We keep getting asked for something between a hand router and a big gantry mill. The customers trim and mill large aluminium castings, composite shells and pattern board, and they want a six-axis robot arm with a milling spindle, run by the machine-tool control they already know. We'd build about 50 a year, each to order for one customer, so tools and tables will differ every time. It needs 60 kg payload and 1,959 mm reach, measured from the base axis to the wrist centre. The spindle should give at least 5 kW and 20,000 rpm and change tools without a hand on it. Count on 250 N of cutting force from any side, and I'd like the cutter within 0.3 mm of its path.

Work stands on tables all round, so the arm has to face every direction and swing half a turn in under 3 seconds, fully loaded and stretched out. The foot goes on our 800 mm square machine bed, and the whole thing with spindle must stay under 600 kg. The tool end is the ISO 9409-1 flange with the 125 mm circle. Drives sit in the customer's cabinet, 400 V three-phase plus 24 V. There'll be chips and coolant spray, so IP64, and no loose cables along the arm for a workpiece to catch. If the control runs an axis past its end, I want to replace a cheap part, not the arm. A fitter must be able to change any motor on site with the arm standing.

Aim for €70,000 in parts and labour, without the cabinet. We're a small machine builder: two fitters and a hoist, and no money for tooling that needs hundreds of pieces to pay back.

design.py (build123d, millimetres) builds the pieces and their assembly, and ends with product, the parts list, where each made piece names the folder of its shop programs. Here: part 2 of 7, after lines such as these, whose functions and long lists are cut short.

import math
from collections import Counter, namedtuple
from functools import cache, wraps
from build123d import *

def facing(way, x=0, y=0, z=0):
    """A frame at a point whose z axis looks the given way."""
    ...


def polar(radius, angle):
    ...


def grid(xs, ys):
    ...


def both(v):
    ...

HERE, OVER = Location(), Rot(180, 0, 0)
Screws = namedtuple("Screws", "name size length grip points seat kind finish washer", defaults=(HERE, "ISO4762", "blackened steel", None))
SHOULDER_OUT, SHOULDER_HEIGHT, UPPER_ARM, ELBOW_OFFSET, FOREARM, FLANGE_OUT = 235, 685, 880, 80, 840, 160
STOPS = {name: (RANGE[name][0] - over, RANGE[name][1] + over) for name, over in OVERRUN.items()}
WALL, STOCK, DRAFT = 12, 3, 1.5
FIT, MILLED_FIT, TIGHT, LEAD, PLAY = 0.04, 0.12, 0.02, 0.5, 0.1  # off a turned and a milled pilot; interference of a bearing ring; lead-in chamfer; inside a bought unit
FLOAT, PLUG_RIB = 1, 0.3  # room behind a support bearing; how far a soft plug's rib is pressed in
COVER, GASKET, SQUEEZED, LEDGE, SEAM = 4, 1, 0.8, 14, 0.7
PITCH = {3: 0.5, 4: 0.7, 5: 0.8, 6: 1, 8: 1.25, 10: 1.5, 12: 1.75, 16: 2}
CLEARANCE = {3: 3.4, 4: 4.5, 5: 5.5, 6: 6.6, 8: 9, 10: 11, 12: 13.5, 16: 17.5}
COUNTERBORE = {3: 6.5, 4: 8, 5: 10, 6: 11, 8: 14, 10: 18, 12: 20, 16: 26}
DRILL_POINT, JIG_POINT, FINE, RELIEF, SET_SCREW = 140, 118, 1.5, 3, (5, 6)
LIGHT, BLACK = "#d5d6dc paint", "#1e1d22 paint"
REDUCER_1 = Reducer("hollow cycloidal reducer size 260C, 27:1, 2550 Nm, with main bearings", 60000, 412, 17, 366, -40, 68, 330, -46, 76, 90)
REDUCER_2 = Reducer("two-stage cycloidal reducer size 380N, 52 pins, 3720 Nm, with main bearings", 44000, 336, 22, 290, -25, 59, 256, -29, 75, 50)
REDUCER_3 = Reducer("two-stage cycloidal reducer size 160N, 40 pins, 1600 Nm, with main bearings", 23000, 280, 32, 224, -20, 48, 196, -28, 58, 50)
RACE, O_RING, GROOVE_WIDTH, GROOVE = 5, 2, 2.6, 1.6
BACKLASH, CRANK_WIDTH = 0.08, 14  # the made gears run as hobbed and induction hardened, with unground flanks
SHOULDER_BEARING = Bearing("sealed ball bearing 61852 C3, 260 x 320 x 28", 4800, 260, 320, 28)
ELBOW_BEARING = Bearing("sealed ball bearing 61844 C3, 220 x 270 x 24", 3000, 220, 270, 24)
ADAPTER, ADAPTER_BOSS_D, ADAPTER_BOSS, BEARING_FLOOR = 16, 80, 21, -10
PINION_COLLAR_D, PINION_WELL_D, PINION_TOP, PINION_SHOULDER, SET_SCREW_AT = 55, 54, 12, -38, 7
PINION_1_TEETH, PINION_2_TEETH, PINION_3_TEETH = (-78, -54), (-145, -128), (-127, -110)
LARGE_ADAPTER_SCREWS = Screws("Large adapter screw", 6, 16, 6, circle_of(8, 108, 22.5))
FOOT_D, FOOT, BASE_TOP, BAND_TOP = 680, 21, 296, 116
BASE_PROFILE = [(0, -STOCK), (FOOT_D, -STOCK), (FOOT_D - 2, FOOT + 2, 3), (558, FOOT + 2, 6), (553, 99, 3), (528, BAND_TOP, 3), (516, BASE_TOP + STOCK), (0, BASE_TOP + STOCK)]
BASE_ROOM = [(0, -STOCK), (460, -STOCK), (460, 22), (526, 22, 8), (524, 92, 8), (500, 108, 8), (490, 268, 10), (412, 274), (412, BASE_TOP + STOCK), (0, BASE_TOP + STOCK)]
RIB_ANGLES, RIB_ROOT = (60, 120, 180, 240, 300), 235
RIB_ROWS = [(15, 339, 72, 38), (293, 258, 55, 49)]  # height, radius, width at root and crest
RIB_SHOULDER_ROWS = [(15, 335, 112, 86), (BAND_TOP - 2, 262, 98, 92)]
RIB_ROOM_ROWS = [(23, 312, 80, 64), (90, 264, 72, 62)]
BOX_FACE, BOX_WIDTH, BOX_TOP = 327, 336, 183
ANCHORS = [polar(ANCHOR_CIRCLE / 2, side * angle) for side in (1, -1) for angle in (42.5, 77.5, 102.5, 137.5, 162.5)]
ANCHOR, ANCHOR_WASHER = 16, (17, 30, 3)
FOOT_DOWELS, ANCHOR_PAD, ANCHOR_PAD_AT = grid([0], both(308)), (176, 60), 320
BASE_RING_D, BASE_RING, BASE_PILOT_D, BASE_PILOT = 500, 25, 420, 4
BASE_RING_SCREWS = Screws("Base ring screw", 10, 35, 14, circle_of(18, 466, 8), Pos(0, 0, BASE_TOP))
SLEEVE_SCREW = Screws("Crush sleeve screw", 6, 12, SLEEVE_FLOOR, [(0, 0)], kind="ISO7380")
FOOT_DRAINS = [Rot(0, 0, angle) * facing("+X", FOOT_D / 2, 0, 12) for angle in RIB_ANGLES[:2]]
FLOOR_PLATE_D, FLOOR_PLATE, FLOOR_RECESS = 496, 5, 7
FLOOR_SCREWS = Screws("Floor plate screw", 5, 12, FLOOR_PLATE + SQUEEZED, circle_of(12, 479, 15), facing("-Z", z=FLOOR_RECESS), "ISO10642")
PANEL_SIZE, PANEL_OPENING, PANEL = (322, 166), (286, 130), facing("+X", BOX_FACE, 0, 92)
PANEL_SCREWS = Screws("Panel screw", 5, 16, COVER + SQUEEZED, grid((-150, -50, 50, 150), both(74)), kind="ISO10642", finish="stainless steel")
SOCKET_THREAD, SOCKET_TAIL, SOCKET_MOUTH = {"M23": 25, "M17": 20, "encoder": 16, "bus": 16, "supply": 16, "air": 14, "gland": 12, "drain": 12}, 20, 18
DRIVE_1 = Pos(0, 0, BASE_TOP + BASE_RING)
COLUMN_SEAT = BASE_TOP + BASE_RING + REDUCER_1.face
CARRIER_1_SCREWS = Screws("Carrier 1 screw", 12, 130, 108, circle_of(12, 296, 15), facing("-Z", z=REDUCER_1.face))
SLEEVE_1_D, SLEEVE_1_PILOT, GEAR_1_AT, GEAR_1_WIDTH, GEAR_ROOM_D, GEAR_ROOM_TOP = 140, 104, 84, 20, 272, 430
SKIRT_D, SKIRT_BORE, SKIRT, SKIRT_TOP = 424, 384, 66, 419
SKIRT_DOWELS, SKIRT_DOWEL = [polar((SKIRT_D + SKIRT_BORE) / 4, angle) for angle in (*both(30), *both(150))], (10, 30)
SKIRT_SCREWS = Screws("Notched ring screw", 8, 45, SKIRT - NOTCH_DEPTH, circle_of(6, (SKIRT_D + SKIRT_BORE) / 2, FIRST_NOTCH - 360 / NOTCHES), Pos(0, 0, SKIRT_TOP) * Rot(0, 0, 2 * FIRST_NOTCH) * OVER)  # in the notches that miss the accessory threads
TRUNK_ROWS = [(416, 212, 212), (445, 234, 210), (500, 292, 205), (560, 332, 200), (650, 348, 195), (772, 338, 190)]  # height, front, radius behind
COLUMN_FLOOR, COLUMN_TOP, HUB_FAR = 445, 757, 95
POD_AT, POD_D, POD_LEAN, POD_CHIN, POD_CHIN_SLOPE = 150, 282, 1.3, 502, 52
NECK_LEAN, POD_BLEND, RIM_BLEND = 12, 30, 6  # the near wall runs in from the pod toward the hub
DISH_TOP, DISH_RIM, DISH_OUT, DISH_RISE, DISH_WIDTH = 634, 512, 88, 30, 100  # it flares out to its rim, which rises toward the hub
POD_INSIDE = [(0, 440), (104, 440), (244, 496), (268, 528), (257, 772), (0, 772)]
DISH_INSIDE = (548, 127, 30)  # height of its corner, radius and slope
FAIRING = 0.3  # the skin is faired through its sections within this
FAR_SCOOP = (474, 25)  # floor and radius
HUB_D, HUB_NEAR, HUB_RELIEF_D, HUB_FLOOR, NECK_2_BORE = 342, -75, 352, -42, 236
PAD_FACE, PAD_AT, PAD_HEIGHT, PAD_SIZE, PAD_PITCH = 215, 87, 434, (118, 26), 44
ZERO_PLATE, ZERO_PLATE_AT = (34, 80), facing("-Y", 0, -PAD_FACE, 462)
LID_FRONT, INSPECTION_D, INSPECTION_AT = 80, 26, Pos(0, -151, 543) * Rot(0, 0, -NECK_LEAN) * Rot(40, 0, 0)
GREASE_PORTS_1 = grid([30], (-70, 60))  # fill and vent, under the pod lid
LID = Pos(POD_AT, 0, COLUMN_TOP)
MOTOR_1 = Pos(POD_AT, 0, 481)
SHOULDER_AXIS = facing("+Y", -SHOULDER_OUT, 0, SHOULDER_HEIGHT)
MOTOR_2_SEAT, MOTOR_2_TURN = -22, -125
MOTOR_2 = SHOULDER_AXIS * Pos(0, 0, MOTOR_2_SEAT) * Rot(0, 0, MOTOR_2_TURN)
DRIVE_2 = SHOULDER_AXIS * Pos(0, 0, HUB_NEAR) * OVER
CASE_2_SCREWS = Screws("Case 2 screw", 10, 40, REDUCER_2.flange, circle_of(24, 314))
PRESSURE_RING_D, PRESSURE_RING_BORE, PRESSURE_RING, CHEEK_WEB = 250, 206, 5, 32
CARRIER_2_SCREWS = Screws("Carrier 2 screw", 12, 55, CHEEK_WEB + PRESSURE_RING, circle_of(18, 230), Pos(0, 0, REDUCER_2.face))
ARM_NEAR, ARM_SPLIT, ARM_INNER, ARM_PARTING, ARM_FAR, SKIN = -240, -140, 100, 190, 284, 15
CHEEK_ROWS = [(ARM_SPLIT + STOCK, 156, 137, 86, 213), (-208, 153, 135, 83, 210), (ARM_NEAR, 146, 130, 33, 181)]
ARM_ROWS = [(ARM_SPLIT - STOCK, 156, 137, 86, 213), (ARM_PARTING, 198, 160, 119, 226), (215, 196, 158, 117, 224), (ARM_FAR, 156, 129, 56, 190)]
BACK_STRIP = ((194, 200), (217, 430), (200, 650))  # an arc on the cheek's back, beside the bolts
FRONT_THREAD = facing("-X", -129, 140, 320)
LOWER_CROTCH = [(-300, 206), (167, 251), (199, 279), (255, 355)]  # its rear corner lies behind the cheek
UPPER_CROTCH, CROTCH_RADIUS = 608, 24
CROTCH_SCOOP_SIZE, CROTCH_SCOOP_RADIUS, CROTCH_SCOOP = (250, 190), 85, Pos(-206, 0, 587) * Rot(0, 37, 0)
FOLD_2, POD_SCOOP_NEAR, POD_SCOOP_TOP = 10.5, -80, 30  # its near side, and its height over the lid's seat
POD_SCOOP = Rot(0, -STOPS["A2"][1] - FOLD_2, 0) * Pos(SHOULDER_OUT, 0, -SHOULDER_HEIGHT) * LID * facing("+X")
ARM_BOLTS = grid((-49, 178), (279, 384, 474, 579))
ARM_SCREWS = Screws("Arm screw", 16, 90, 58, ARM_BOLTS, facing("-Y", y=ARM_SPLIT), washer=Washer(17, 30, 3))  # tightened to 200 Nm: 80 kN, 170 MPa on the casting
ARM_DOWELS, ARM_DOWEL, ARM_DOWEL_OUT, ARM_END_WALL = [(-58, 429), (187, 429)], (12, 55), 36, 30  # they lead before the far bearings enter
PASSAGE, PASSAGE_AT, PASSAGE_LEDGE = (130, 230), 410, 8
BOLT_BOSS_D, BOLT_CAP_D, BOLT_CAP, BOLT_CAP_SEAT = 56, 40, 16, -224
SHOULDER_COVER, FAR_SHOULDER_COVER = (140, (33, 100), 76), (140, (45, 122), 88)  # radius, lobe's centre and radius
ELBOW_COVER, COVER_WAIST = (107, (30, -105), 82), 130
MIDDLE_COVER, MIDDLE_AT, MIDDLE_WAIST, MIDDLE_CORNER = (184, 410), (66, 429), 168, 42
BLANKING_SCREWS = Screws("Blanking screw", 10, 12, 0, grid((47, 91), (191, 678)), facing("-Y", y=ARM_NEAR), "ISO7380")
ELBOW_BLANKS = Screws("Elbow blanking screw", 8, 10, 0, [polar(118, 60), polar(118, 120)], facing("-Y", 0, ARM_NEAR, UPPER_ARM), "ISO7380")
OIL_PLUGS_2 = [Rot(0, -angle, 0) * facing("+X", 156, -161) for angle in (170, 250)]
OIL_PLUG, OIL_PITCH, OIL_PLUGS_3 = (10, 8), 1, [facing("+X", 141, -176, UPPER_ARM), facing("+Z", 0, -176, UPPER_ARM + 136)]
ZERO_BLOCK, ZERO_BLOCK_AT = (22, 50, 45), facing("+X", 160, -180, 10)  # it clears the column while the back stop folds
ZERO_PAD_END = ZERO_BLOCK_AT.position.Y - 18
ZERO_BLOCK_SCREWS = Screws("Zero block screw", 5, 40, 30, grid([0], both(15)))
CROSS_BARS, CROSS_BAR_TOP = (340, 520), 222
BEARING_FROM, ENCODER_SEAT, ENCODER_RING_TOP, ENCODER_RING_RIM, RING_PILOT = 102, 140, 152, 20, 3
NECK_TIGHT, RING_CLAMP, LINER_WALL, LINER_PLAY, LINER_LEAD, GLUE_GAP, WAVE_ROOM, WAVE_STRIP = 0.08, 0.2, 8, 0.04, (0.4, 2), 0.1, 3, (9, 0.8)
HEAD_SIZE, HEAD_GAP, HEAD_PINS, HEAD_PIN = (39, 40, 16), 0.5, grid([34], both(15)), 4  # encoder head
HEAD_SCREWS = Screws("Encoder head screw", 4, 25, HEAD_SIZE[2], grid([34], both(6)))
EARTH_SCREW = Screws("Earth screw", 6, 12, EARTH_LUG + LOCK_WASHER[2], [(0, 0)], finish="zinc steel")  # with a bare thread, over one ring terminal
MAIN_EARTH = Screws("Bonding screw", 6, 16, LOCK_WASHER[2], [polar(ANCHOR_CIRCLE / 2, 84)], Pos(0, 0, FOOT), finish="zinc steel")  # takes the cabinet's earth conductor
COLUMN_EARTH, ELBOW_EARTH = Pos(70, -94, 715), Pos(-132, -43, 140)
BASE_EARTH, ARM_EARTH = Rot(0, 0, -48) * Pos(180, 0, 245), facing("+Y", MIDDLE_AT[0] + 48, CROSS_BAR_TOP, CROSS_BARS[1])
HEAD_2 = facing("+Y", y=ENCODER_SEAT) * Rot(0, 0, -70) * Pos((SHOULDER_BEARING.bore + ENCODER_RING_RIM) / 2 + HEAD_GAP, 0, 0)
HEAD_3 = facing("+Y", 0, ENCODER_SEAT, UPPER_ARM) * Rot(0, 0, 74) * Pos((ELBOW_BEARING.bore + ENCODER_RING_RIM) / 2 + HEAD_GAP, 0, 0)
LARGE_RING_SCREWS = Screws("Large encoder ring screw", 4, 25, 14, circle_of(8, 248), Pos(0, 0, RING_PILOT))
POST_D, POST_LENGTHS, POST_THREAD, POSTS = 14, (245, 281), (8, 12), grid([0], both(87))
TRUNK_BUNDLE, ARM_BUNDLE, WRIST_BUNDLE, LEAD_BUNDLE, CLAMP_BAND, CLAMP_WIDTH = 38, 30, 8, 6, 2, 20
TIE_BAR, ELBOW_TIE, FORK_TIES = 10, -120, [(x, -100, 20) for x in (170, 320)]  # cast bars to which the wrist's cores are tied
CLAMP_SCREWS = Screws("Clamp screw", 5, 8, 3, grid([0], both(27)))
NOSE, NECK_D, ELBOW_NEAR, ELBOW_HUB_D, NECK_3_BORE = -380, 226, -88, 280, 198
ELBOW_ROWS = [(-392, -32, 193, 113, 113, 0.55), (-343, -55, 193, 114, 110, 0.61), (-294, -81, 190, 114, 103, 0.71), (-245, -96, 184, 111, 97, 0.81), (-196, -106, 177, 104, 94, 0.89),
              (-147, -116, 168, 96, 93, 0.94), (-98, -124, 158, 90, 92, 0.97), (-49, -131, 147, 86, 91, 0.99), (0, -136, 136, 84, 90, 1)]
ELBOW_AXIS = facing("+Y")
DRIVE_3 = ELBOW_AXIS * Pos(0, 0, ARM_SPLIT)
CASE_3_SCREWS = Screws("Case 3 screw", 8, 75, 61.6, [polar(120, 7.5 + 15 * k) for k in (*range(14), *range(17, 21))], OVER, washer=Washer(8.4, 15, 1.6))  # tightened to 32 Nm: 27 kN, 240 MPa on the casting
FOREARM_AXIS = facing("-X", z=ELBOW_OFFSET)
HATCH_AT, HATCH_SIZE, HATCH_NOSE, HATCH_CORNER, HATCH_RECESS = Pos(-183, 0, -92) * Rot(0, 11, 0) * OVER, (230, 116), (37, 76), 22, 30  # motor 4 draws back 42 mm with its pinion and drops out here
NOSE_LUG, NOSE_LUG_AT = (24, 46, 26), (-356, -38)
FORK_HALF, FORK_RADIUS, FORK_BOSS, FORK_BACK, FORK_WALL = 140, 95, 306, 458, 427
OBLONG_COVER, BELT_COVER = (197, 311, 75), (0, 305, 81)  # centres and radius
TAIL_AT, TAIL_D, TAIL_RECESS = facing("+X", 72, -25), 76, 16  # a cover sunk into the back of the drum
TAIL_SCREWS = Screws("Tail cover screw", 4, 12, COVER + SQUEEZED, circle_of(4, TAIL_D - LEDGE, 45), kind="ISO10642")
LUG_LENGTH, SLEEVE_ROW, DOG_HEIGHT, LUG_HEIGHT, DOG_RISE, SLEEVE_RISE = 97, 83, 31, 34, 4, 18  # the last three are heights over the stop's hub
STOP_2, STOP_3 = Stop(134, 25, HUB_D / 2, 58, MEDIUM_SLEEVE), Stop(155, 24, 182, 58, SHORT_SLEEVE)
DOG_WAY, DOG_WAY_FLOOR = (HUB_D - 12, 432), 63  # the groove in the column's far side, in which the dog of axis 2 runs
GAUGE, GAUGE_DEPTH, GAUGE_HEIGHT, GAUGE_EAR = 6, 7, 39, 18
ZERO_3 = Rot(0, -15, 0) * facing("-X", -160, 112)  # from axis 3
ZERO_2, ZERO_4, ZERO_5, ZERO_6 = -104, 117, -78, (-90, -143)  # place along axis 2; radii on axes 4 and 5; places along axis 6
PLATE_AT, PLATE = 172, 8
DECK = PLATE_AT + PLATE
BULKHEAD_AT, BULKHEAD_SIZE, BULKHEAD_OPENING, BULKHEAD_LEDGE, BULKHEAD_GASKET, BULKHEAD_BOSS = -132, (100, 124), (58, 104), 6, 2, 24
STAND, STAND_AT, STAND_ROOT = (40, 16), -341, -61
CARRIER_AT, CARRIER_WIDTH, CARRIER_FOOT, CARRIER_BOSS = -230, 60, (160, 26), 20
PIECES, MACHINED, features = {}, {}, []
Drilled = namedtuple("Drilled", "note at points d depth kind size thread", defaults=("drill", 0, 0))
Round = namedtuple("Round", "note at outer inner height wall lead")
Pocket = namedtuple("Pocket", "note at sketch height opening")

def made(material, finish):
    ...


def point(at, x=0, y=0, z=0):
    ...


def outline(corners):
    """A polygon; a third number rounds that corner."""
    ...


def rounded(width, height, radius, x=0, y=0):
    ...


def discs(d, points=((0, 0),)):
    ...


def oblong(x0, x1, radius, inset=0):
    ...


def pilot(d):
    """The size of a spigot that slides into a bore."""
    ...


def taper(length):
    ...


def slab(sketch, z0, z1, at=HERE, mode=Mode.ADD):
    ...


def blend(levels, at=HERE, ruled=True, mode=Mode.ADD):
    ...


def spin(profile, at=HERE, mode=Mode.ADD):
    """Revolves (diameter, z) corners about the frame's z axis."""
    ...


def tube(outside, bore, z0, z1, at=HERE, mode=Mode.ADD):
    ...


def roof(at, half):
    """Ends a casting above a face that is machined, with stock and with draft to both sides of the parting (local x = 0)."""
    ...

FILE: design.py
def section(x, bottom, top, near, far, full, inset=0):
    """A link's section across x: four curves between an ellipse and a rounded square, with draft from y = 0."""
    bottom, top, middle = bottom + inset, top - inset, (bottom + top) / 2
    edges = []
    for side, z, forward in ((far - inset, top, 1), (far - inset, bottom, -1), (inset - near, bottom, 1), (inset - near, top, -1)):
        lean = math.copysign(taper(full * side), middle - z)
        edges.append(Edge.make_bezier(*[(x, 0, z), (x, full * side, z + lean), (x, side, middle + full * (z - middle)), (x, side, middle)][::forward]))
    return Wire(edges)


def drill(note, at, points, d, depth, kind="drill", size=0, thread=0, angle=DRILL_POINT):
    """Holes down from the frame's z = 0. kind: drill, flat, ream, tap or sink."""
    tip = 0 if kind == "flat" else d / 2 / math.tan(math.radians(angle / 2))
    side = [(d / 2, 0), (d / 2, -depth), (0, -depth - tip)]
    if kind == "tap":
        side = [(size / 2, 0), (size / 2, -thread), (d / 2, -thread), *side[1:]]
    if kind == "sink":
        side = [(d / 2, 0), (0, -d / 2)]
    tool = Solid.revolve(Face(Wire.make_polygon([(r, 0, z) for r, z in [(0, 0), *side]])), 360, Axis.Z)
    add([tool.moved(at * Pos(x, y)) for x, y in points], mode=Mode.SUBTRACT)
    features.append(Drilled(note, at, points, d, depth, kind, size, thread))


def thread(note, at, points, size, depth, fine=0, angle=DRILL_POINT):
    pitch = fine or PITCH[size]
    drill(note, at, points, size - pitch, depth + 2 * pitch, "tap", size, depth, angle)


def tap(screws, on=HERE, through=0, angle=DRILL_POINT):
    """The tapped holes of a set of screws; through: the wall that they pass."""
    thread(screws.name, on * screws.seat, screws.points, screws.size, math.ceil((through or screws.length - screws.grip) + 2.2 * PITCH[screws.size]), angle=angle)


def counterbore(screws):
    return 2 * (screws.washer.outside // 2 + 1) if screws.washer else COUNTERBORE[screws.size]


def clear(screws, on=HERE, top=0):
    """The clearance holes of a set of screws; top: how far above the seat the counterbores begin."""
    seat, wall = on * screws.seat, screws.grip - (screws.washer.thickness if screws.washer else 0)
    if top:
        drill(screws.name, seat * Pos(0, 0, top), screws.points, counterbore(screws), top - wall, "flat")
    drill(screws.name, seat * Pos(0, 0, wall), screws.points, CLEARANCE[screws.size], wall + 1)
    if screws.kind == "ISO10642":
        drill(screws.name, seat * Pos(0, 0, screws.grip), screws.points, 2.24 * screws.size, 0, "sink")


def gauge_hole(at, depth=GAUGE_DEPTH):
    drill("gauge hole", at, [(0, 0)], GAUGE, depth, "ream")


def bore(note, floor, d, height, opening=0, lead=0):
    """A round seat milled down to the frame; opening: what is free already."""
    spin([(0, 0), (d, 0), *([(d, height - lead)] if lead else []), (d + 2 * lead, height), (0, height)], floor, Mode.SUBTRACT)
    features.append(Round(note, floor, d, opening, height, "outer", lead))


def face(note, floor, d, height, opening=0):
    """A round face milled flat."""
    tube(d, 0, 0, height, floor, Mode.SUBTRACT)
    features.append(Round(note, floor, d, opening, height, None, 0))


def spigot(note, floor, d, outside, height, lead=LEAD):
    """A pilot that is left standing on its shoulder."""
    spin([(d, 0), (outside, 0), (outside, height), (d - 2 * lead, height), (d, height - lead)], floor, Mode.SUBTRACT)
    features.append(Round(note, floor, outside, d, height, "inner", lead))


def pocket(note, floor, sketch, height, opening=None):
    slab(sketch, 0, height, floor, Mode.SUBTRACT)
    features.append(Pocket(note, floor, sketch, height, opening))


def toothed(gear):
    """An involute spur gear, 20 degrees, with a tooth on +x."""
    pitch = gear.module * gear.teeth / 2
    base, root, tip = pitch * math.cos(math.radians(20)), pitch - 1.25 * gear.module, pitch + gear.module

    def half(radius):
        involute = lambda r: math.tan(math.acos(min(base / r, 1))) - math.acos(min(base / r, 1))
        return math.degrees((math.pi * gear.module / 2 - BACKLASH) / (2 * pitch) + involute(pitch) - involute(radius))

    low, edges = max(base, root), []
    for k in range(gear.teeth):
        middle = 360 * k / gear.teeth
        for side in (-1, 1):
            edges.append(Edge.make_three_point_arc(*[polar(r, middle + side * half(r)) for r in (low, (low + tip) / 2, tip)]))
            if low > root:
                edges.append(Edge.make_line(*[polar(r, middle + side * half(low)) for r in (root, low)]))
        edges.append(Edge.make_line(polar(tip, middle - half(tip)), polar(tip, middle + half(tip))))
        edges.append(Edge.make_line(polar(root, middle + half(low)), polar(root, middle + 360 / gear.teeth - half(low))))
    return Face(Wire(edges))


def tip_d(gear):
    return gear.module * (gear.teeth + 2)


def root_d(gear):
    return gear.module * (gear.teeth - 2.5)


def hob(gear, z0, z1):
    slab(Face(Wire.make_circle(tip_d(gear) / 2 + 1), [toothed(gear).outer_wire()]), z0, z1, mode=Mode.SUBTRACT)


def keyway(motor, z0, z1, at=HERE):
    """DIN 6885 hub keyway on +x."""
    width, height = motor.key
    slab(outline([(0, -width / 2), (motor.shaft / 2 + height + 0.3, -width / 2), (motor.shaft / 2 + height + 0.3, width / 2), (0, width / 2)]), z0, z1, at, Mode.SUBTRACT)


# ================================================================ covers
Cover = namedtuple("Cover", "shape screws ledge")


def pear(radius, lobe, lobe_radius, inset):
    """A circle and a lobe, joined by two hollow arcs."""
    span, way, near, far = math.hypot(*lobe), math.degrees(math.atan2(lobe[1], lobe[0])), radius + COVER_WAIST, lobe_radius + COVER_WAIST
    spread = math.degrees(math.acos((span ** 2 + near ** 2 - far ** 2) / (2 * span * near)))
    centres = [Vector(polar(near, way + a)) for a in both(spread)]
    large = [c.normalized() * (radius - inset) for c in centres]
    small = [Vector(lobe) + (c - Vector(lobe)).normalized() * (lobe_radius - inset) for c in centres]
    with BuildSketch() as sketch:
        with BuildLine():
            ThreePointArc(large[1], polar(inset - radius, way), large[0])
            RadiusArc(large[0], small[0], COVER_WAIST + inset)
            ThreePointArc(small[0], polar(span + lobe_radius - inset, way), small[1])
            RadiusArc(small[1], large[1], COVER_WAIST + inset)
        make_face()
    return sketch.sketch


def egg(radius, lobe, lobe_radius, inset):
    way, spread = math.degrees(math.atan2(lobe[1], lobe[0])), math.degrees(math.acos((radius - lobe_radius) / math.hypot(*lobe)))
    large = [polar(radius - inset, way + a) for a in (spread, 180, -spread)]
    small = [Vector(lobe) + Vector(polar(lobe_radius - inset, way + a)) for a in (-spread, 0, spread)]
    with BuildSketch() as sketch:
        with BuildLine():
            ThreePointArc(*large)
            Line(large[2], small[0])
            ThreePointArc(*small)
            Line(small[2], large[0])
        make_face()
    return sketch.sketch


def waisted(inset):
    x, y, waist = MIDDLE_COVER[0] / 2 - inset, MIDDLE_COVER[1] / 2 - inset, MIDDLE_WAIST / 2 - inset
    with BuildSketch() as sketch:
        with BuildLine():
            for side in (1, -1):
                ThreePointArc((side * x, -side * y), (side * waist, 0), (side * x, side * y))
                Line((side * x, side * y), (-side * x, side * y))
        make_face()
        fillet(sketch.vertices(), MIDDLE_CORNER - inset)
    return sketch.sketch


def lid_shape(inset):
    span = POD_AT - LID_FRONT
    with BuildSketch() as sketch:
        add(egg(POD_D / 2, (-span, 0), POD_D / 2 - polar(span, NECK_LEAN)[1], inset))
        with Locations((0, HUB_FAR - inset - POD_D)):
            Rectangle(2 * POD_D, 2 * POD_D, mode=Mode.INTERSECT)
    return sketch.sketch


def hatch_shape(inset):
    x, y = HATCH_SIZE[0] / 2, HATCH_SIZE[1] / 2
    half = [(x, y), (HATCH_NOSE[0] - x, y), (-x, HATCH_NOSE[1] / 2)]
    with BuildSketch() as sketch:
        add(outline([(x, side * y, HATCH_CORNER) for side in (1, -1) for x, y in half[::side]]))
        if inset:
            offset(amount=-inset)
    return sketch.sketch


def far_side(cover):
    radius, (x, z), lobe_radius = cover
    return radius, (x, -z), lobe_radius


def cover_of(name, shape, count, ledge, points=None, kind="ISO10642"):
    """A cover on a gasket, with screws spaced evenly along the middle of its ledge."""
    rim = shape(LEDGE / 2).face().outer_wire()
    points = points or [(round(p.X, 1), round(p.Y, 1)) for p in (rim @ ((k + 0.5) / count) for k in range(count))]
    return Cover(shape, Screws(name + " screw", 4, 12, COVER + SQUEEZED, points, kind=kind, finish="stainless steel"), ledge)


SUNK = Pos(0, 0, -COVER - SQUEEZED)
ON_GASKET = Pos(0, 0, SQUEEZED)
NEAR_SHOULDER = cover_of("Shoulder cover", lambda inset: pear(*SHOULDER_COVER, inset), 9, facing("-Y", y=ARM_NEAR) * SUNK)
FAR_SHOULDER = cover_of("Far shoulder cover", lambda inset: pear(*far_side(FAR_SHOULDER_COVER), inset), 9, facing("+Y", y=ARM_FAR) * SUNK)
NEAR_ELBOW = cover_of("Elbow cover", lambda inset: egg(*ELBOW_COVER, inset), 8, facing("-Y", 0, ARM_NEAR, UPPER_ARM) * SUNK)
FAR_ELBOW = cover_of("Far elbow cover", lambda inset: egg(*far_side(ELBOW_COVER), inset), 8, facing("+Y", 0, ARM_FAR, UPPER_ARM) * SUNK, [(x, -y) for x, y in NEAR_ELBOW.screws.points])
NEAR_MIDDLE = cover_of("Middle cover", waisted, 12, facing("-Y", MIDDLE_AT[0], ARM_NEAR, MIDDLE_AT[1]) * SUNK, [*grid([0], both(198)), *grid(both(82), both(160)), *grid(both(78), both(85)), *grid(both(77), [0])])
FAR_MIDDLE = NEAR_MIDDLE._replace(ledge=facing("+Y", MIDDLE_AT[0], ARM_FAR, MIDDLE_AT[1]) * SUNK)
OBLONG_POINTS = [(x + dx, dy) for x, angles in zip(OBLONG_COVER, ((90, 150, 210, 270), (-90, -30, 30, 90))) for dx, dy in (polar(OBLONG_COVER[2] - LEDGE / 2, a) for a in angles)]
FORK_NEAR = cover_of("Oblong cover", lambda inset: oblong(*OBLONG_COVER, inset), 8, facing("-Y", y=-FORK_HALF) * SUNK, OBLONG_POINTS)
FORK_FAR = cover_of("Belt cover", lambda inset: oblong(*BELT_COVER, inset), 12, facing("+Y", y=FORK_HALF) * SUNK)
POD_LID = cover_of("Pod lid", lid_shape, 8, LID, kind="ISO7380")
HATCH = cover_of("Hatch", hatch_shape, 10, HATCH_AT)
TAIL = Cover(lambda inset: discs(TAIL_D - 2 * inset), TAIL_SCREWS, TAIL_AT)


def cover_seat(cover, height=COVER + SQUEEZED + 1, ledge=SKIN - COVER):
    pocket("cover recess", cover.ledge, cover.shape(-SEAM), height, cover.shape(LEDGE))
    tap(cover.screws, cover.ledge, ledge)


def window(cover, depth, height=COVER + SQUEEZED + 1):
    slab(cover.shape(LEDGE), -depth, height, cover.ledge)


def cover_plate(cover):
    with BuildPart() as plate:
        slab(cover.shape(0), 0, COVER)
        clear(cover.screws, ON_GASKET.inverse())
    return plate.part


def gasket(outside, inside, screws):
    with BuildPart() as sheet:
        with BuildSketch():
            add(outside)
            add(inside, mode=Mode.SUBTRACT)
            with Locations(*screws.points):
                Circle(CLEARANCE[screws.size] / 2, mode=Mode.SUBTRACT)
        extrude(amount=GASKET, dir=(0, 0, 1))
    return sheet.part


def plain_gasket(outside, inside, thickness):
    with BuildPart() as sheet:
        with BuildSketch():
            add(outside)
            add(inside, mode=Mode.SUBTRACT)
        extrude(amount=thickness, dir=(0, 0, 1))
    return sheet.part


def cover_gasket(cover):
    return gasket(cover.shape(0), cover.shape(LEDGE), cover.screws)


# ================================================================ base
def rib_section(radius, root, crest):
    return outline([(RIB_ROOT, -root / 2), (radius, -crest / 2, 4), (radius, crest / 2, 4), (RIB_ROOT, root / 2)])


@cache
def base_outside():
    with BuildPart() as body:
        spin(BASE_PROFILE)
        slab(discs(FOOT_D), 0, 20, PANEL, Mode.SUBTRACT)
        for angle in RIB_ANGLES:
            for rows in (RIB_ROWS, RIB_SHOULDER_ROWS):
                blend([(z, rib_section(*sizes)) for z, *sizes in rows], Rot(0, 0, angle))
        with BuildPart() as box:
            blend([(z, rounded(200 + 2 * grow, BOX_WIDTH - 4 + 2 * grow, 4 + grow, BOX_FACE + STOCK / 2 - 100)) for z, grow in ((-STOCK, 4), (BOX_TOP, 0))])
            fillet(box.edges().group_by(Axis.Z)[-1], 3)
        with BuildPart():  # blend between the box and the drum
            spin([(500, BOX_TOP - 1), (552, BOX_TOP - 1), (523, BOX_TOP + 1, 9), (520, BOX_TOP + 16), (500, BOX_TOP + 16)], Rot(0, 0, 180))
            blend([(z, rounded(200, BOX_WIDTH - less, 4, 240)) for z, less in ((BOX_TOP - 2, 12), (BOX_TOP + 17, 20))], mode=Mode.INTERSECT)
    return body.part


@cache
def base_room():
    with BuildPart() as room:
        spin(BASE_ROOM)
        slab(rounded(BOX_WIDTH - 2 * WALL - 2, BOX_TOP - WALL - 22, 12, y=4.5), -190, -18, PANEL)
        slab(rounded(*PANEL_OPENING, 12), -20, 16, PANEL)
        for angle in RIB_ANGLES:
            blend([(z, rib_section(*sizes)) for z, *sizes in RIB_ROOM_ROWS], Rot(0, 0, angle))
        for drain in FOOT_DRAINS:
            slab(rounded(24, 16, 4, y=7), -120, -20, drain)
        slab(rounded(100, 30, 6, 36), -16, STOCK, BASE_EARTH, Mode.SUBTRACT)
    return room.part


def head_holes(head):
    tap(HEAD_SCREWS, head)
    drill("encoder head pin", head, HEAD_PINS, HEAD_PIN, HEAD_PIN + 1, "ream")


@made("aluminium A356", BLACK)
def make_base():
    with BuildPart() as base:
        add(base_outside())
        add(base_room(), mode=Mode.SUBTRACT)
        face("foot", OVER, 750, STOCK, 456)
        bore("floor plate recess", FLOOR_SCREWS.seat, FLOOR_PLATE_D + 2, FLOOR_RECESS, 456)
        tap(FLOOR_SCREWS)
        drill("anchor hole", OVER, ANCHORS, CLEARANCE[ANCHOR], FOOT + 3)
        drill("floor dowel", OVER, FOOT_DOWELS, 12, FOOT + 4, "ream")
        face("top flange", Pos(0, 0, BASE_TOP), 540, STOCK + 1, 408)
        bore("base ring pilot", Pos(0, 0, BASE_TOP - 6), BASE_PILOT_D, 6, 408, LEAD)
        for y in both(ANCHOR_PAD_AT):
            pocket("anchor pad", Pos(0, 0, FOOT), rounded(*ANCHOR_PAD, 12, 0, y), STOCK)
        drill("anchor spot face", Pos(0, 0, FOOT + 4), [(x, y) for x, y in ANCHORS if abs(x) > ANCHOR_PAD[0] / 2], 33, 4, "flat")
        tap(BASE_RING_SCREWS, through=26)
        pocket("earth seat", BASE_EARTH, rounded(36, 54, 11, -7), STOCK + 1)
        tap(EARTH_SCREW, BASE_EARTH, 16)
        tap(MAIN_EARTH, through=FOOT)
        for drain in FOOT_DRAINS:
            thread("drain", drain, [(0, 0)], SOCKET_THREAD["drain"], 26, FINE, JIG_POINT)
        pocket("panel face", Pos(BOX_FACE + 42, 0, -0.5), rounded(84, BOX_WIDTH + 130, 41), BOX_TOP + 1)
        tap(PANEL_SCREWS, PANEL)
    return base.part


# ================================================================ column
def softened(a, b, width):
    """The lesser of two sizes, with the corner between them rounded over a width."""
    return min(a, b) - max(width - abs(a - b), 0) ** 2 / (4 * width)


def eased(points):
    return [points[0], *[(a + 2 * b + c) / 4 for a, b, c in zip(points, points[1:], points[2:])], points[-1]]


def pod_radius(z):
    return POD_D / 2 + (COLUMN_TOP - z) * math.tan(math.radians(POD_LEAN))


def column_section(front, radius, z):
    """Trunk and pod, blended into each other, with the dish in the near side."""
    pod, (behind, aside), points = pod_radius(z), polar(POD_AT, NECK_LEAN), []
    chin = softened(pod, pod + (z - POD_CHIN) * math.tan(math.radians(POD_CHIN_SLOPE)), POD_BLEND)
    for angle in range(90, 451, 3):
        (x, y), (out, along) = polar(1, angle), polar(1, angle + 90 + NECK_LEAN)
        round_pod = lambda r: POD_AT * x + math.sqrt(max(r ** 2 - (POD_AT * y) ** 2, 0))
        trunk = 1 / math.hypot(x / (front if x < 0 else radius), y / radius)
        reach = -softened(-trunk, -round_pod(chin), POD_BLEND)
        if y < 0:
            rise = DISH_RISE * math.tanh(min(trunk * x, 0) / DISH_WIDTH) ** 2
            flare = DISH_OUT * (max(DISH_TOP + rise - z, 0) / (DISH_TOP - DISH_RIM)) ** 3
            wall = pod + flare - aside
            reach = softened(reach, wall / out if wall * along < behind * out else round_pod(pod + flare), min(flare + 1, RIM_BLEND + rise))
        points.append(Vector(reach * x, reach * y, z))
    return eased(points)


def column_skin(sections=60):
    spine = Edge.make_spline([Vector(front, radius, z) for z, front, radius in TRUNK_ROWS])
    rows = [column_section(*spine @ (k / sections)) for k in range(sections + 1)]
    skin = Face.make_surface_from_array_of_points([eased(upright) for upright in zip(*rows)][::-1], FAIRING, min_deg=3)
    add(Solid(Shell([skin, *[Face(Wire([edge])) for edge in skin.edges() if edge.is_closed]])))


def trunk_section(front, radius):
    with BuildSketch() as sketch:
        with BuildLine():
            for x, y in ((radius, radius), (-front, radius), (-front, -radius), (radius, -radius)):
                Bezier(*[(x, 0), (x, 0.55 * y), (0.55 * x, y), (0, y)][::1 if x * y > 0 else -1])
        make_face()
    return sketch.sketch


def column_hollow():
    """Trunk, pod and dish, a wall's thickness inside the skin."""
    blend([(z, trunk_section(front - WALL - 4, radius - WALL)) for z, front, radius in TRUNK_ROWS])
    spin(POD_INSIDE, Pos(POD_AT, 0, 0) * Rot(0, 0, 180))
    knee, radius, slope = DISH_INSIDE
    wall, (out, down) = lambda z: WALL + 1 - pod_radius(z), polar(POD_D, slope)
    dish = outline([(wall(900), 900), (wall(knee), knee, radius), (wall(knee) - out, knee - down), (wall(knee) - out, 900)])
    slab(dish, -600, 200, Pos(POD_AT, 0, 0) * Rot(0, 0, -NECK_LEAN) * facing("+X"), Mode.SUBTRACT)


def far_scoop(inset):
    """Room for the far cheek of the upper arm."""
    wall, floor, radius = HUB_FAR - inset, FAR_SCOOP[0] - inset, FAR_SCOOP[1] + inset
    slab(outline([(wall, 900), (wall, floor, radius), (400, floor - 12), (400, 900)]), -500, 400, facing("+X"), Mode.SUBTRACT)


def dog_way(inset):
    (inner, outer), floor = DOG_WAY, DOG_WAY_FLOOR - inset
    spin([(inner - 2 * inset, floor), (outer + inset - 6, floor), (outer + 2 * inset, floor + inset / 2 + 3), (outer + 2 * inset + 2 * taper(200), floor + 200), (inner - 2 * inset, floor + 200)], SHOULDER_AXIS * Rot(0, 0, -90), Mode.SUBTRACT)


def pad_seats():
    return [facing(way, x, y, PAD_HEIGHT) for way, y in (("-Y", -PAD_FACE), ("+Y", PAD_FACE)) for x in both(PAD_AT)]


def zero_plate_shape(grow=0):
    x, y = ZERO_PLATE[0] / 2 + grow, ZERO_PLATE[1] / 2 + grow
    return outline([(-x, -y, 2), (x, -y, 2), (x, y, x - 1), (-x, y, x - 1)])


def hub(at, d, near, bearing):
    """A joint's barrel, with the neck for the far bearing."""
    end = BEARING_FROM + bearing.width + RING_PILOT + STOCK
    spin([(0, near - STOCK), (d - 2 * taper(near), near - STOCK, 3), (d, 0), (d - 2 * taper(HUB_FAR), HUB_FAR + 1, 12), (bearing.bore + 24, HUB_FAR + 1), (bearing.bore + 7, end), (0, end)], at)


def stop_lugs(stop, at, angles):
    """Their faces have the draft of the dog, which stands at the given angles when its sleeves touch."""
    for side, angle in zip((-1, 1), angles):
        levels = []
        for y in (0, LUG_LENGTH):
            front, less = -taper(ARM_INNER - y), taper(y)
            corners = [(front, -60), (front, LUG_HEIGHT - less, 2), (17 - less, LUG_HEIGHT - 5 - less, 4), (stop.buttress - less, -16 - less), (stop.buttress - less, -60)]
            levels.append((-y, outline([(side * x, stop.hub + z, *radius) for x, z, *radius in corners])))
        blend(levels, at * Rot(0, stop.angle + angle + side * stop.spread, 0) * facing("-Y"))


GAUGE_2 = Pos(-SHOULDER_OUT, ZERO_2, SHOULDER_HEIGHT) * facing("-Y") * Pos(point(ZERO_BLOCK_AT, z=GAUGE_HEIGHT)[::2])


@cache
def column_outside():
    with BuildPart() as body:
        column_skin()
        far_scoop(0)
        dog_way(0)
        roof(LID * Rot(0, 0, 90), HUB_FAR)
        spin([(0, 0), (HUB_RELIEF_D, 0), (HUB_RELIEF_D + 20, 160), (0, 160)], DRIVE_2, Mode.SUBTRACT)
        hub(SHOULDER_AXIS, HUB_D, HUB_NEAR, SHOULDER_BEARING)
        stop_lugs(STOP_2, Pos(SHOULDER_AXIS.position), STOPS["A2"])
        spin([(0, HUB_FLOOR - STOCK), (REDUCER_2.body_d - 16, HUB_FLOOR - STOCK), (REDUCER_2.body_d - 10, HUB_FLOOR - 2 * STOCK), (REDUCER_2.body_d - 6, HUB_NEAR - 5), (0, HUB_NEAR - 5)], SHOULDER_AXIS, Mode.SUBTRACT)
        with BuildPart():
            spin([(0, COLUMN_SEAT - 14), (SKIRT_BORE + 8, COLUMN_SEAT - 14), (SKIRT_BORE + 8, SKIRT_TOP - 12), (SKIRT_D + 6, SKIRT_TOP - 5), (SKIRT_D + 6, SKIRT_TOP - 3), (SKIRT_BORE, SKIRT_TOP + 2), (0, SKIRT_TOP + 2)])
            roof(facing("-Z", z=COLUMN_SEAT - 4) * Rot(0, 0, 90), 110)
        for seat in pad_seats():
            blend([(z, oblong(*both((PAD_SIZE[0] - PAD_SIZE[1]) / 2), PAD_SIZE[1] / 2 + taper(z - STOCK))) for z in (-75, STOCK)], seat)
        blend([(-25, zero_plate_shape(2)), (STOCK, zero_plate_shape(1))], ZERO_PLATE_AT)
    return body.part


@cache
def column_room():
    with BuildPart() as room:
        column_hollow()
        far_scoop(WALL)
        slab(discs(1000), COLUMN_FLOOR, COLUMN_TOP - SKIN, mode=Mode.INTERSECT)
        spin([(0, -40), (HUB_D - 2 * WALL - 2, -40), (HUB_D - 2 * WALL - 2, HUB_FAR - SKIN), (NECK_2_BORE - 6, HUB_FAR - SKIN), (NECK_2_BORE - 6, 140), (0, 140)], SHOULDER_AXIS)
        dog_way(WALL)
        spin([(0, MOTOR_2_SEAT + STOCK), (HUB_RELIEF_D - 10, MOTOR_2_SEAT + STOCK), (HUB_RELIEF_D + 2 * WALL, HUB_NEAR + WALL), (HUB_RELIEF_D + 2 * WALL + 20, -240), (0, -240)], SHOULDER_AXIS, Mode.SUBTRACT)
        spin([(0, -40), (128, -40), (124, STOCK, 3), (0, STOCK)], MOTOR_1, Mode.SUBTRACT)
        spin([(0, PINION_1_TEETH[0] - 2), (PINION_WELL_D, PINION_1_TEETH[0] - 2), (PINION_WELL_D, -40), (ADAPTER_BOSS_D - 6, -36, 3), (ADAPTER_BOSS_D - 6, 10), (0, 10)], MOTOR_1)
        slab(lid_shape(LEDGE), -SKIN - 5, 12, LID)
        slab(rounded(26, 50, 6, y=-12), -WALL, STOCK, COLUMN_EARTH, Mode.SUBTRACT)
        slab(discs(GAUGE_EAR), -GAUGE_DEPTH - 7, 0, GAUGE_2, Mode.SUBTRACT)
        spin([(0, COLUMN_SEAT - 20), (GEAR_ROOM_D - 6, COLUMN_SEAT - 20), (GEAR_ROOM_D - 6, GEAR_ROOM_TOP - 2 * STOCK), (GEAR_ROOM_D - 12, GEAR_ROOM_TOP - STOCK), (REDUCER_1.bore - 8, GEAR_ROOM_TOP - STOCK), (REDUCER_1.bore - 8, COLUMN_FLOOR + 5), (0, COLUMN_FLOOR + 5)])
    return room.part


def adapter_recess(motor):
    """For the O-ring round an adapter's pilot."""
    bore("O-ring recess", motor * Pos(0, 0, -GROOVE), ADAPTER_BOSS_D + 2 * GROOVE_WIDTH, GROOVE, ADAPTER_BOSS_D)


def neck(axis, bearing, inside, ring_screws):
    """One seat centres the far bearing and the encoder ring."""
    seat, length = axis * Pos(0, 0, BEARING_FROM), bearing.width + RING_PILOT
    face("neck end", seat * Pos(0, 0, length), bearing.bore + 30, STOCK + 1, inside - 10)
    spigot("bearing seat", seat, bearing.bore + NECK_TIGHT, bearing.bore + 36, length)
    bore("neck bore", axis * Pos(0, 0, HUB_FAR - SKIN - 2), inside, BEARING_FROM + length - HUB_FAR + SKIN + 2, inside - 10, LEAD)
    tap(ring_screws, seat * Pos(0, 0, bearing.width))

@made("aluminium A356", LIGHT)
def make_column():
    with BuildPart() as column:
        add(column_outside())
        add(column_room(), mode=Mode.SUBTRACT)
        face("underside", facing("-Z", z=COLUMN_SEAT - 4), SKIRT_BORE + 12, 2 * STOCK, GEAR_ROOM_D - 10)
        spigot("notched ring pilot", facing("-Z", z=SKIRT_TOP), pilot(SKIRT_BORE), SKIRT_D + 20, SKIRT_TOP - COLUMN_SEAT + 4)
        bore("carrier pilot", facing("-Z", z=COLUMN_SEAT), REDUCER_1.carrier_d, 4, GEAR_ROOM_D - 10, LEAD)
        bore("gear room", facing("-Z", z=GEAR_ROOM_TOP), GEAR_ROOM_D, GEAR_ROOM_TOP - COLUMN_SEAT, REDUCER_1.bore - 12)
        bore("cable tube bore", facing("-Z", z=COLUMN_FLOOR + 2), REDUCER_1.bore, COLUMN_FLOOR + 2 - GEAR_ROOM_TOP, REDUCER_1.bore - 12, LEAD)
        tap(CARRIER_1_SCREWS, DRIVE_1)
        thread("grease port", facing("-Z", z=GEAR_ROOM_TOP), [(x, -y) for x, y in GREASE_PORTS_1], OIL_PLUG[0], COLUMN_FLOOR - GEAR_ROOM_TOP + 4, OIL_PITCH)
        tap(SKIRT_SCREWS)
        drill("dowel", facing("-Z", z=SKIRT_TOP), SKIRT_DOWELS, SKIRT_DOWEL[0], SKIRT_DOWEL[1] / 2 + 1, "ream")
        pocket("lid face", LID, rounded(364, 280, 12, -18, -20), 2 * STOCK, lid_shape(LEDGE))
        tap(POD_LID.screws, LID)
        pocket("earth seat", COLUMN_EARTH, rounded(50, 38, 11, y=7), STOCK + 1)
        tap(EARTH_SCREW, COLUMN_EARTH, WALL)
        face("motor 1 seat", MOTOR_1, 128, STOCK + 1, ADAPTER_BOSS_D - 10)
        bore("adapter 1 pilot", MOTOR_1 * Pos(0, 0, -ADAPTER_BOSS - 1), ADAPTER_BOSS_D, ADAPTER_BOSS + 1, ADAPTER_BOSS_D - 10, LEAD)
        adapter_recess(MOTOR_1)
        tap(LARGE_ADAPTER_SCREWS, MOTOR_1)
        face("reducer 2 seat", DRIVE_2, HUB_D + 6, STOCK + 1, REDUCER_2.body_d - 12)
        bore("reducer 2 pilot", DRIVE_2 * Pos(0, 0, HUB_NEAR - HUB_FLOOR), REDUCER_2.body_d, HUB_FLOOR - HUB_NEAR, lead=LEAD)
        bore("adapter 2 pilot", MOTOR_2 * Pos(0, 0, STOCK + 1) * OVER, ADAPTER_BOSS_D, MOTOR_2_SEAT - HUB_FLOOR + STOCK + 1, lead=LEAD)
        tap(CASE_2_SCREWS, DRIVE_2)
        drill("gauge spot face", GAUGE_2 * Pos(0, 0, 5), [(0, 0)], 2 * GAUGE, 5, "flat")
        gauge_hole(GAUGE_2)
        neck(SHOULDER_AXIS, SHOULDER_BEARING, NECK_2_BORE, LARGE_RING_SCREWS)
        bore("motor 2 seat", MOTOR_2, 202, STOCK + 1, ADAPTER_BOSS_D)
        adapter_recess(MOTOR_2)
        tap(LARGE_ADAPTER_SCREWS, MOTOR_2)
        thread("cable post", MOTOR_2, POSTS, POST_THREAD[0], POST_THREAD[1] + 2)
        for seat in pad_seats():
            pocket("accessory pad", seat, rounded(PAD_SIZE[0] + 14, PAD_SIZE[1] + 14, 12), STOCK + 1)
            thread("accessory thread", seat, grid((-PAD_PITCH, 0, PAD_PITCH), [0]), 12, 18)
        pocket("zero plate pad", ZERO_PLATE_AT, rounded(ZERO_PLATE[0] + 14, ZERO_PLATE[1] + 14, 11), STOCK + 1)
        drill("inspection cap seat", INSPECTION_AT * Pos(0, 0, 8), [(0, 0)], INSPECTION_D + 10, 8, "flat")
        drill("inspection hole", INSPECTION_AT, [(0, 0)], INSPECTION_D, WALL + 8, "flat")
    return column.part


# ================================================================ upper arm
def arm_outline(shoulder, elbow, front, back, inset=0):
    """Two hubs, joined by a hollow arc in front and a full one behind."""
    hubs, sides = ((0, shoulder - inset), (UPPER_ARM, elbow - inset)), []
    for way, waist in ((1, front - inset), (-1, back - inset)):
        rise = lambda r, hub: math.sqrt((r + way * hub) ** 2 - (r + way * waist) ** 2)
        low, high = 300, 30000
        for _ in range(60):
            radius = (low + high) / 2
            low, high = (radius, high) if sum(rise(radius, r) for _, r in hubs) < UPPER_ARM else (low, radius)
        centre = Vector(-radius - way * waist, rise(radius, hubs[0][1]))
        ends = [Vector(0, z) + (centre - Vector(0, z)).normalized() * way * r for z, r in hubs]
        sides.append((ends[0], centre + Vector(radius, 0), ends[1]))
    with BuildSketch() as sketch:
        with BuildLine():
            ThreePointArc(*sides[1])
            ThreePointArc(sides[1][2], (0, UPPER_ARM + hubs[1][1]), sides[0][2])
            ThreePointArc(*sides[0][::-1])
            ThreePointArc(sides[0][0], (0, -hubs[0][1]), sides[1][0])
        make_face()
    return sketch.sketch


SIDE_VIEW = facing("-Y")


def arm_body(rows, inset=0):
    blend([(-y, arm_outline(*sizes, inset)) for y, *sizes in rows], SIDE_VIEW)


def across(sketch, y0, y1, mode=Mode.ADD):
    """Extrudes a side view from y0 to y1."""
    slab(sketch, -y1, -y0, SIDE_VIEW, mode)


def edges_at(builder, y):
    return [e for e in builder.edges() if all(abs((e @ t).Y - y) < 0.01 for t in (0, 0.5, 1))]


def crotch(inset, z, way, end):
    """Section of the gap between the cheeks."""
    z, inner = z + way * inset, ARM_INNER + inset
    return outline([(ARM_SPLIT - 10, z), (inner, z - way * taper(ARM_INNER - ARM_SPLIT), CROTCH_RADIUS + inset), (inner, end), (ARM_SPLIT - 10, end)])


def column_gap(inset):
    with BuildPart() as gap:
        blend([(x - inset / 2, crotch(inset, z, 1, -300)) for x, z in LOWER_CROTCH], facing("+X"))
    return gap.part


def pod_scoop(inset):
    width, height = ARM_INNER - POD_SCOOP_NEAR, 4 * POD_SCOOP_TOP
    with BuildPart() as scoop:
        slab(rounded(width + 2 * inset, height + 2 * inset, CROTCH_RADIUS + inset, ARM_INNER - width / 2, POD_SCOOP_TOP - height / 2), *both(POD_AT), POD_SCOOP)
    return scoop.part


def elbow_gap(inset):
    with BuildPart() as gap:
        slab(crotch(inset, UPPER_CROTCH, -1, 1200), -400, 400, facing("+X"))
        slab(rounded(*(size + 2 * inset for size in CROTCH_SCOOP_SIZE), CROTCH_SCOOP_RADIUS + inset), -200, 200, CROTCH_SCOOP)
    return gap.part


DOGS = ((STOP_2, Rot(0, STOP_2.angle, 0)), (STOP_3, Pos(0, 0, UPPER_ARM) * Rot(0, STOP_3.angle, 0)))
ARM_SLEEVES = [at * Rot(0, side * stop.spread, 0) * Pos(-side * (stop.sleeve.length + taper(ARM_INNER - SLEEVE_ROW)), SLEEVE_ROW, stop.hub + SLEEVE_RISE) * Rot(0, 0, -side * DRAFT) * facing(way)
               for stop, at in DOGS for side, way in ((-1, "-X"), (1, "+X"))]
ARM_ZERO_3 = Pos(0, 0, UPPER_ARM) * ZERO_3


def stop_dog(stop, at, root=ARM_INNER + 2):
    """A wedge: each flank lies one sleeve's length behind the radial face of its lug."""
    spread, low, levels = math.radians(stop.spread), stop.hub + DOG_RISE, []
    for y in (root, SLEEVE_ROW - stop.sleeve.d / 2 - 2):
        grow = taper(y) - taper(ARM_INNER)
        flank = [(z * math.tan(spread) - (stop.sleeve.length - grow) / math.cos(spread), z) for z in (low - grow, low + DOG_HEIGHT + grow)]
        levels.append((-y, outline([(side * x, z, 2) for side in (1, -1) for x, z in flank[::side]])))
    with BuildPart() as dog:
        blend(levels, at * SIDE_VIEW)
    return dog.part


def liner_length(bearing):
    return BEARING_FROM - ARM_INNER + bearing.width + WAVE_ROOM


def passage(grow=0):
    return rounded(*(size + 2 * grow for size in PASSAGE), 40 + grow, MIDDLE_AT[0], PASSAGE_AT)


@cache
def upper_arm_outside():
    with BuildPart() as body:
        arm_body(ARM_ROWS)
        fillet(edges_at(body, ARM_ROWS[2][0]), 25)
        fillet(edges_at(body, ARM_FAR), 10)
        add(column_gap(0), mode=Mode.SUBTRACT)
        add(stop_dog(*DOGS[0], ARM_PARTING))
        pad = [(y - ZERO_3.position.Y, rounded(ZERO_BLOCK[1] + 4 + 2 * taper(y - ARM_INNER), 30 + 2 * taper(y - ARM_INNER), 3, y=STOCK - 15)) for y in (ARM_INNER, ARM_PARTING)]
        blend(pad, ARM_ZERO_3 * facing("+X"))
    return body.part


FAR_BEARINGS = ((facing("-Y"), SHOULDER_BEARING), (facing("-Y", z=UPPER_ARM), ELBOW_BEARING))


@cache
def upper_arm_room():
    with BuildPart() as room:
        arm_body(ARM_ROWS, WALL)
        across(discs(2400), ARM_SPLIT + ARM_END_WALL, ARM_FAR - SKIN, Mode.INTERSECT)
        add(column_gap(WALL), mode=Mode.SUBTRACT)
        add(pod_scoop(WALL), mode=Mode.SUBTRACT)
        add(elbow_gap(WALL), mode=Mode.SUBTRACT)
        for axis, bearing in FAR_BEARINGS:
            tube(bearing.outside + 54, 0, -ENCODER_SEAT - STOCK, -ARM_INNER, axis, Mode.SUBTRACT)
            tube(bearing.outside - 22, 0, -ENCODER_SEAT - STOCK - 1, 20 - ARM_INNER, axis)
        for z in CROSS_BARS:
            slab(rounded(22, CLAMP_WIDTH + 4, 3, CROSS_BAR_TOP + STOCK - 11, z), -200, 300, facing("+X"), Mode.SUBTRACT)
        across(passage(), ARM_SPLIT - 20, ARM_SPLIT + ARM_END_WALL + 1)
        across(discs(40, ARM_DOWELS), ARM_SPLIT, ARM_SPLIT + ARM_DOWEL_OUT + 9, Mode.SUBTRACT)
        for cover in (FAR_SHOULDER, FAR_MIDDLE, FAR_ELBOW):
            window(cover, SKIN)
    return room.part


CROSS_BAR_SEATS = [facing("+Y", MIDDLE_AT[0], CROSS_BAR_TOP, z) * Rot(0, 0, -90) for z in CROSS_BARS]


@made("aluminium A356", LIGHT)
def make_upper_arm():
    with BuildPart() as arm:
        add(upper_arm_outside())
        add(pod_scoop(0), mode=Mode.SUBTRACT)
        add(elbow_gap(0), mode=Mode.SUBTRACT)
        add(stop_dog(*DOGS[1]))
        add(upper_arm_room(), mode=Mode.SUBTRACT)
        pocket("joint face", ARM_SCREWS.seat, rounded(370, 430, 12, 55, 420), STOCK, passage(-5))
        pocket("gasket recess", ARM_SCREWS.seat * Pos(0, 0, -GROOVE), passage(PASSAGE_LEDGE), GROOVE, passage())
        tap(ARM_SCREWS, through=ARM_END_WALL)
        drill("dowel", ARM_SCREWS.seat, ARM_DOWELS[:1], ARM_DOWEL[0], ARM_DOWEL_OUT + 1, "ream")
        pocket("dowel slot", ARM_SCREWS.seat * Pos(*ARM_DOWELS[1], -ARM_DOWEL_OUT - 1), oblong(*both(FLOAT), ARM_DOWEL[0] / 2), ARM_DOWEL_OUT + 1)
        for axis, bearing in FAR_BEARINGS:
            depth = liner_length(bearing)
            bore("liner seat", axis * Pos(0, 0, -ARM_INNER - depth), bearing.outside + 2 * (LINER_WALL + GLUE_GAP), depth, bearing.outside - 26)
        for cover in (FAR_SHOULDER, FAR_MIDDLE, FAR_ELBOW):
            cover_seat(cover)
        for head in (HEAD_2, HEAD_3):
            pocket("encoder head seat", head, rounded(60, HEAD_SIZE[1] + 4, 5.5, 10), STOCK + 1)
            head_holes(head)
        for seat in CROSS_BAR_SEATS:
            pocket("clamp seat", seat, rounded(50, 116, 11), STOCK + 1)
            tap(CLAMP_SCREWS, seat)
        tap(EARTH_SCREW, ARM_EARTH)
        thread("accessory thread", FRONT_THREAD, [(0, 0)], 5, 7, angle=JIG_POINT)
        pocket("zero block seat", ARM_ZERO_3 * facing("-X", ZERO_BLOCK[0] / 2 + 2, 0, 15), rounded(ZERO_BLOCK[1] + 34, 30, 11), ZERO_BLOCK[0] + 3)
        tap(ZERO_BLOCK_SCREWS, ARM_ZERO_3)
        for seat in ARM_SLEEVES:
            tap(SLEEVE_SCREW, seat)
    return arm.part


def back_strip(inset):
    low, middle, high = [(x - inset, z - inset) for x, z in BACK_STRIP]
    with BuildSketch() as sketch:
        with BuildLine():
            ThreePointArc(low, middle, high)
            Polyline(high, (high[0] - WALL, high[1]), (low[0] - WALL, low[1]), low)
        make_face()
    return sketch.sketch


@cache
def arm_cheek_outside():
    with BuildPart() as body:
        arm_body(CHEEK_ROWS)
        fillet(edges_at(body, CHEEK_ROWS[1][0]), 12)
        fillet(edges_at(body, ARM_NEAR), 2)
        blend([(-y, back_strip(taper(y - ARM_SPLIT - STOCK))) for y in (ARM_SPLIT + STOCK, CHEEK_ROWS[1][0] + 8)], SIDE_VIEW)
        blend([(-y, rounded(2 * half, 2 * half + 26, 4, ZERO_BLOCK_AT.position.X - 15, ZERO_BLOCK_AT.position.Z)) for y, half in ((ARM_SPLIT + STOCK, 19), (ZERO_PAD_END, 17.4))], SIDE_VIEW)
    return body.part


CHEEK_DRIVE_2 = Pos(SHOULDER_OUT, 0, -SHOULDER_HEIGHT) * DRIVE_2
CHEEK_DRIVE_3 = Pos(0, 0, UPPER_ARM) * DRIVE_3
PRESSURE_RING_AT = CARRIER_2_SCREWS.seat * Pos(0, 0, CHEEK_WEB)
CRANK_ROOMS = ((facing("+Y", y=-170), 206), (facing("+Y", 0, -188, UPPER_ARM), REDUCER_3.body_d))


@cache
def arm_cheek_room():
    with BuildPart() as room:
        arm_body(CHEEK_ROWS, WALL + 3)
        across(discs(2400), ARM_NEAR + SKIN, ARM_SPLIT - WALL, Mode.INTERSECT)
        tube(300, 0, 0, CHEEK_WEB + 2, CHEEK_DRIVE_2 * CARRIER_2_SCREWS.seat, Mode.SUBTRACT)
        tube(290, 0, 0, CASE_3_SCREWS.grip - CASE_3_SCREWS.washer.thickness + 2, CHEEK_DRIVE_3 * OVER, Mode.SUBTRACT)
        with BuildSketch(mode=Mode.PRIVATE) as rim:
            Circle(145)
            Circle(108, mode=Mode.SUBTRACT)
            add(outline([(0, 0), polar(300, 210), polar(400, 285), polar(300, 0)]), mode=Mode.SUBTRACT)
        across(Pos(0, UPPER_ARM) * rim.sketch, ARM_NEAR, ARM_SPLIT, Mode.SUBTRACT)
        for x, z in ARM_BOLTS:
            across(Pos(x, z) * oblong(*sorted((0, math.copysign(60, x))), BOLT_BOSS_D / 2), ARM_NEAR, ARM_SPLIT, Mode.SUBTRACT)
        across(discs(30, ARM_DOWELS), ARM_SPLIT - 26, ARM_SPLIT, Mode.SUBTRACT)
        for cover in (NEAR_SHOULDER, NEAR_MIDDLE, NEAR_ELBOW):
            window(cover, SKIN)
        for floor, d in CRANK_ROOMS:
            spin([(0, STOCK), (d - 2 * STOCK, STOCK, 3), (d - 2 * STOCK, 70), (0, 70)], floor)
    return room.part


def oil_port(at, depth):
    drill("oil port", at * Pos(0, 0, STOCK), [(0, 0)], OIL_PLUG[0] - OIL_PITCH, depth, "tap", OIL_PLUG[0], 18)


@made("aluminium A356", LIGHT)
def make_arm_cheek():
    with BuildPart() as cheek:
        add(arm_cheek_outside())
        add(arm_cheek_room(), mode=Mode.SUBTRACT)
        inner = facing("+Y", y=ARM_SPLIT)
        pocket("joint face", inner, OVER * arm_outline(*CHEEK_ROWS[0][1:], -14), STOCK)
        bore("carrier 2 pilot", CHEEK_DRIVE_2 * CARRIER_2_SCREWS.seat * OVER, REDUCER_2.carrier_d, ARM_SPLIT - HUB_NEAR + REDUCER_2.face, 196, LEAD)
        for (floor, d), height in zip(CRANK_ROOMS, (20, 48)):
            bore("crank gear room", floor, d, height, lead=LEAD)
        drill("dowel", inner, [(x, -z) for x, z in ARM_DOWELS], ARM_DOWEL[0], ARM_DOWEL[1] - ARM_DOWEL_OUT + 1, "ream")
        for cover in (NEAR_SHOULDER, NEAR_MIDDLE, NEAR_ELBOW):
            cover_seat(cover)
        for x, z in ARM_BOLTS:
            bore("bolt cap seat", facing("-Y", x, BOLT_CAP_SEAT, z), BOLT_CAP_D + 2, BOLT_CAP_SEAT - ARM_NEAR)
        clear(ARM_SCREWS, top=ARM_SPLIT - BOLT_CAP_SEAT)
        bore("pressure ring seat", CHEEK_DRIVE_2 * PRESSURE_RING_AT, PRESSURE_RING_D + 1, STOCK)
        clear(CARRIER_2_SCREWS._replace(grip=CHEEK_WEB), CHEEK_DRIVE_2)
        clear(CASE_3_SCREWS, CHEEK_DRIVE_3, ARM_SPLIT - ARM_NEAR)
        tap(BLANKING_SCREWS, through=SKIN)
        tap(ELBOW_BLANKS)
        pocket("zero block seat", facing("+Y", ZERO_BLOCK_AT.position.X + 15, ZERO_PAD_END - 2, ZERO_BLOCK_AT.position.Z), rounded(30, ZERO_BLOCK[1] + 24, 11), ARM_SPLIT - ZERO_PAD_END + 2)
        tap(ZERO_BLOCK_SCREWS, ZERO_BLOCK_AT, angle=JIG_POINT)
        for port in OIL_PLUGS_2:
            oil_port(port, 60)
        for port in OIL_PLUGS_3:
            oil_port(port, 36)
    return cheek.part


# ================================================================ elbow housing
def top_pads(stock):
    """Seats of the rail's stand, of the dress carrier and of the bulkhead plate, with draft."""
    for x, width, top, levels in ((STAND_AT, STAND[0], DECK, (10, 77)), (CARRIER_AT, CARRIER_WIDTH, DECK, (-64, 0, 64)), (BULKHEAD_AT, BULKHEAD_SIZE[0], PLATE_AT, (-64, 0, 64))):
        ridge = top + stock + taper(levels[-1])
        blend([(y, rounded(width + 6 - 2 * taper(y), 64 - 2 * taper(y), 3, x, ridge - 32)) for y in levels], SIDE_VIEW)


def bulkhead_opening(grow=0):
    return rounded(*(size + 2 * grow for size in BULKHEAD_OPENING), 10 + grow, BULKHEAD_AT)


def tie_bar(at, bundle):
    """Left standing in a core: a bar across it, with a headed horn that lies under the bundle, along the frame's x."""
    top = -(bundle + 1) / 2
    for sketch in (rounded(TIE_BAR, 260, 1, -15), rounded(24, TIE_BAR, 1, -3), rounded(6, 2 * TIE_BAR, 2, 8)):
        slab(sketch, top - TIE_BAR, top, at, Mode.SUBTRACT)


def gauge_ear(x, z, y0, y1):
    blend([(-y, rounded(*[GAUGE_EAR + 2 * taper(y1 - y)] * 2, 3, x, z)) for y in (y0, y1)], SIDE_VIEW)


GAUGE_3 = point(ZERO_3, z=GAUGE_HEIGHT)[::2]


@cache
def elbow_housing_outside():
    with BuildPart() as body:
        add(Solid.make_loft([section(*row) for row in ELBOW_ROWS]))
        roof(FOREARM_AXIS * Pos(0, 0, -NOSE), NECK_D / 2)
        hub(ELBOW_AXIS, ELBOW_HUB_D, ELBOW_NEAR, ELBOW_BEARING)
        top_pads(2)
        stop_lugs(STOP_3, HERE, [-angle for angle in STOPS["A3"][::-1]])
        gauge_ear(*GAUGE_3, 70, HUB_FAR)
        gauge_ear(NOSE + 1 + GAUGE_EAR / 2, ELBOW_OFFSET, 100, ZERO_4 + GAUGE)
        blend([(y, rounded(NOSE_LUG[0] - 2 * taper(y), NOSE_LUG[2] - 2 * taper(y), 4, *NOSE_LUG_AT)) for y in (0, NOSE_LUG[1])], SIDE_VIEW)
    return body.part
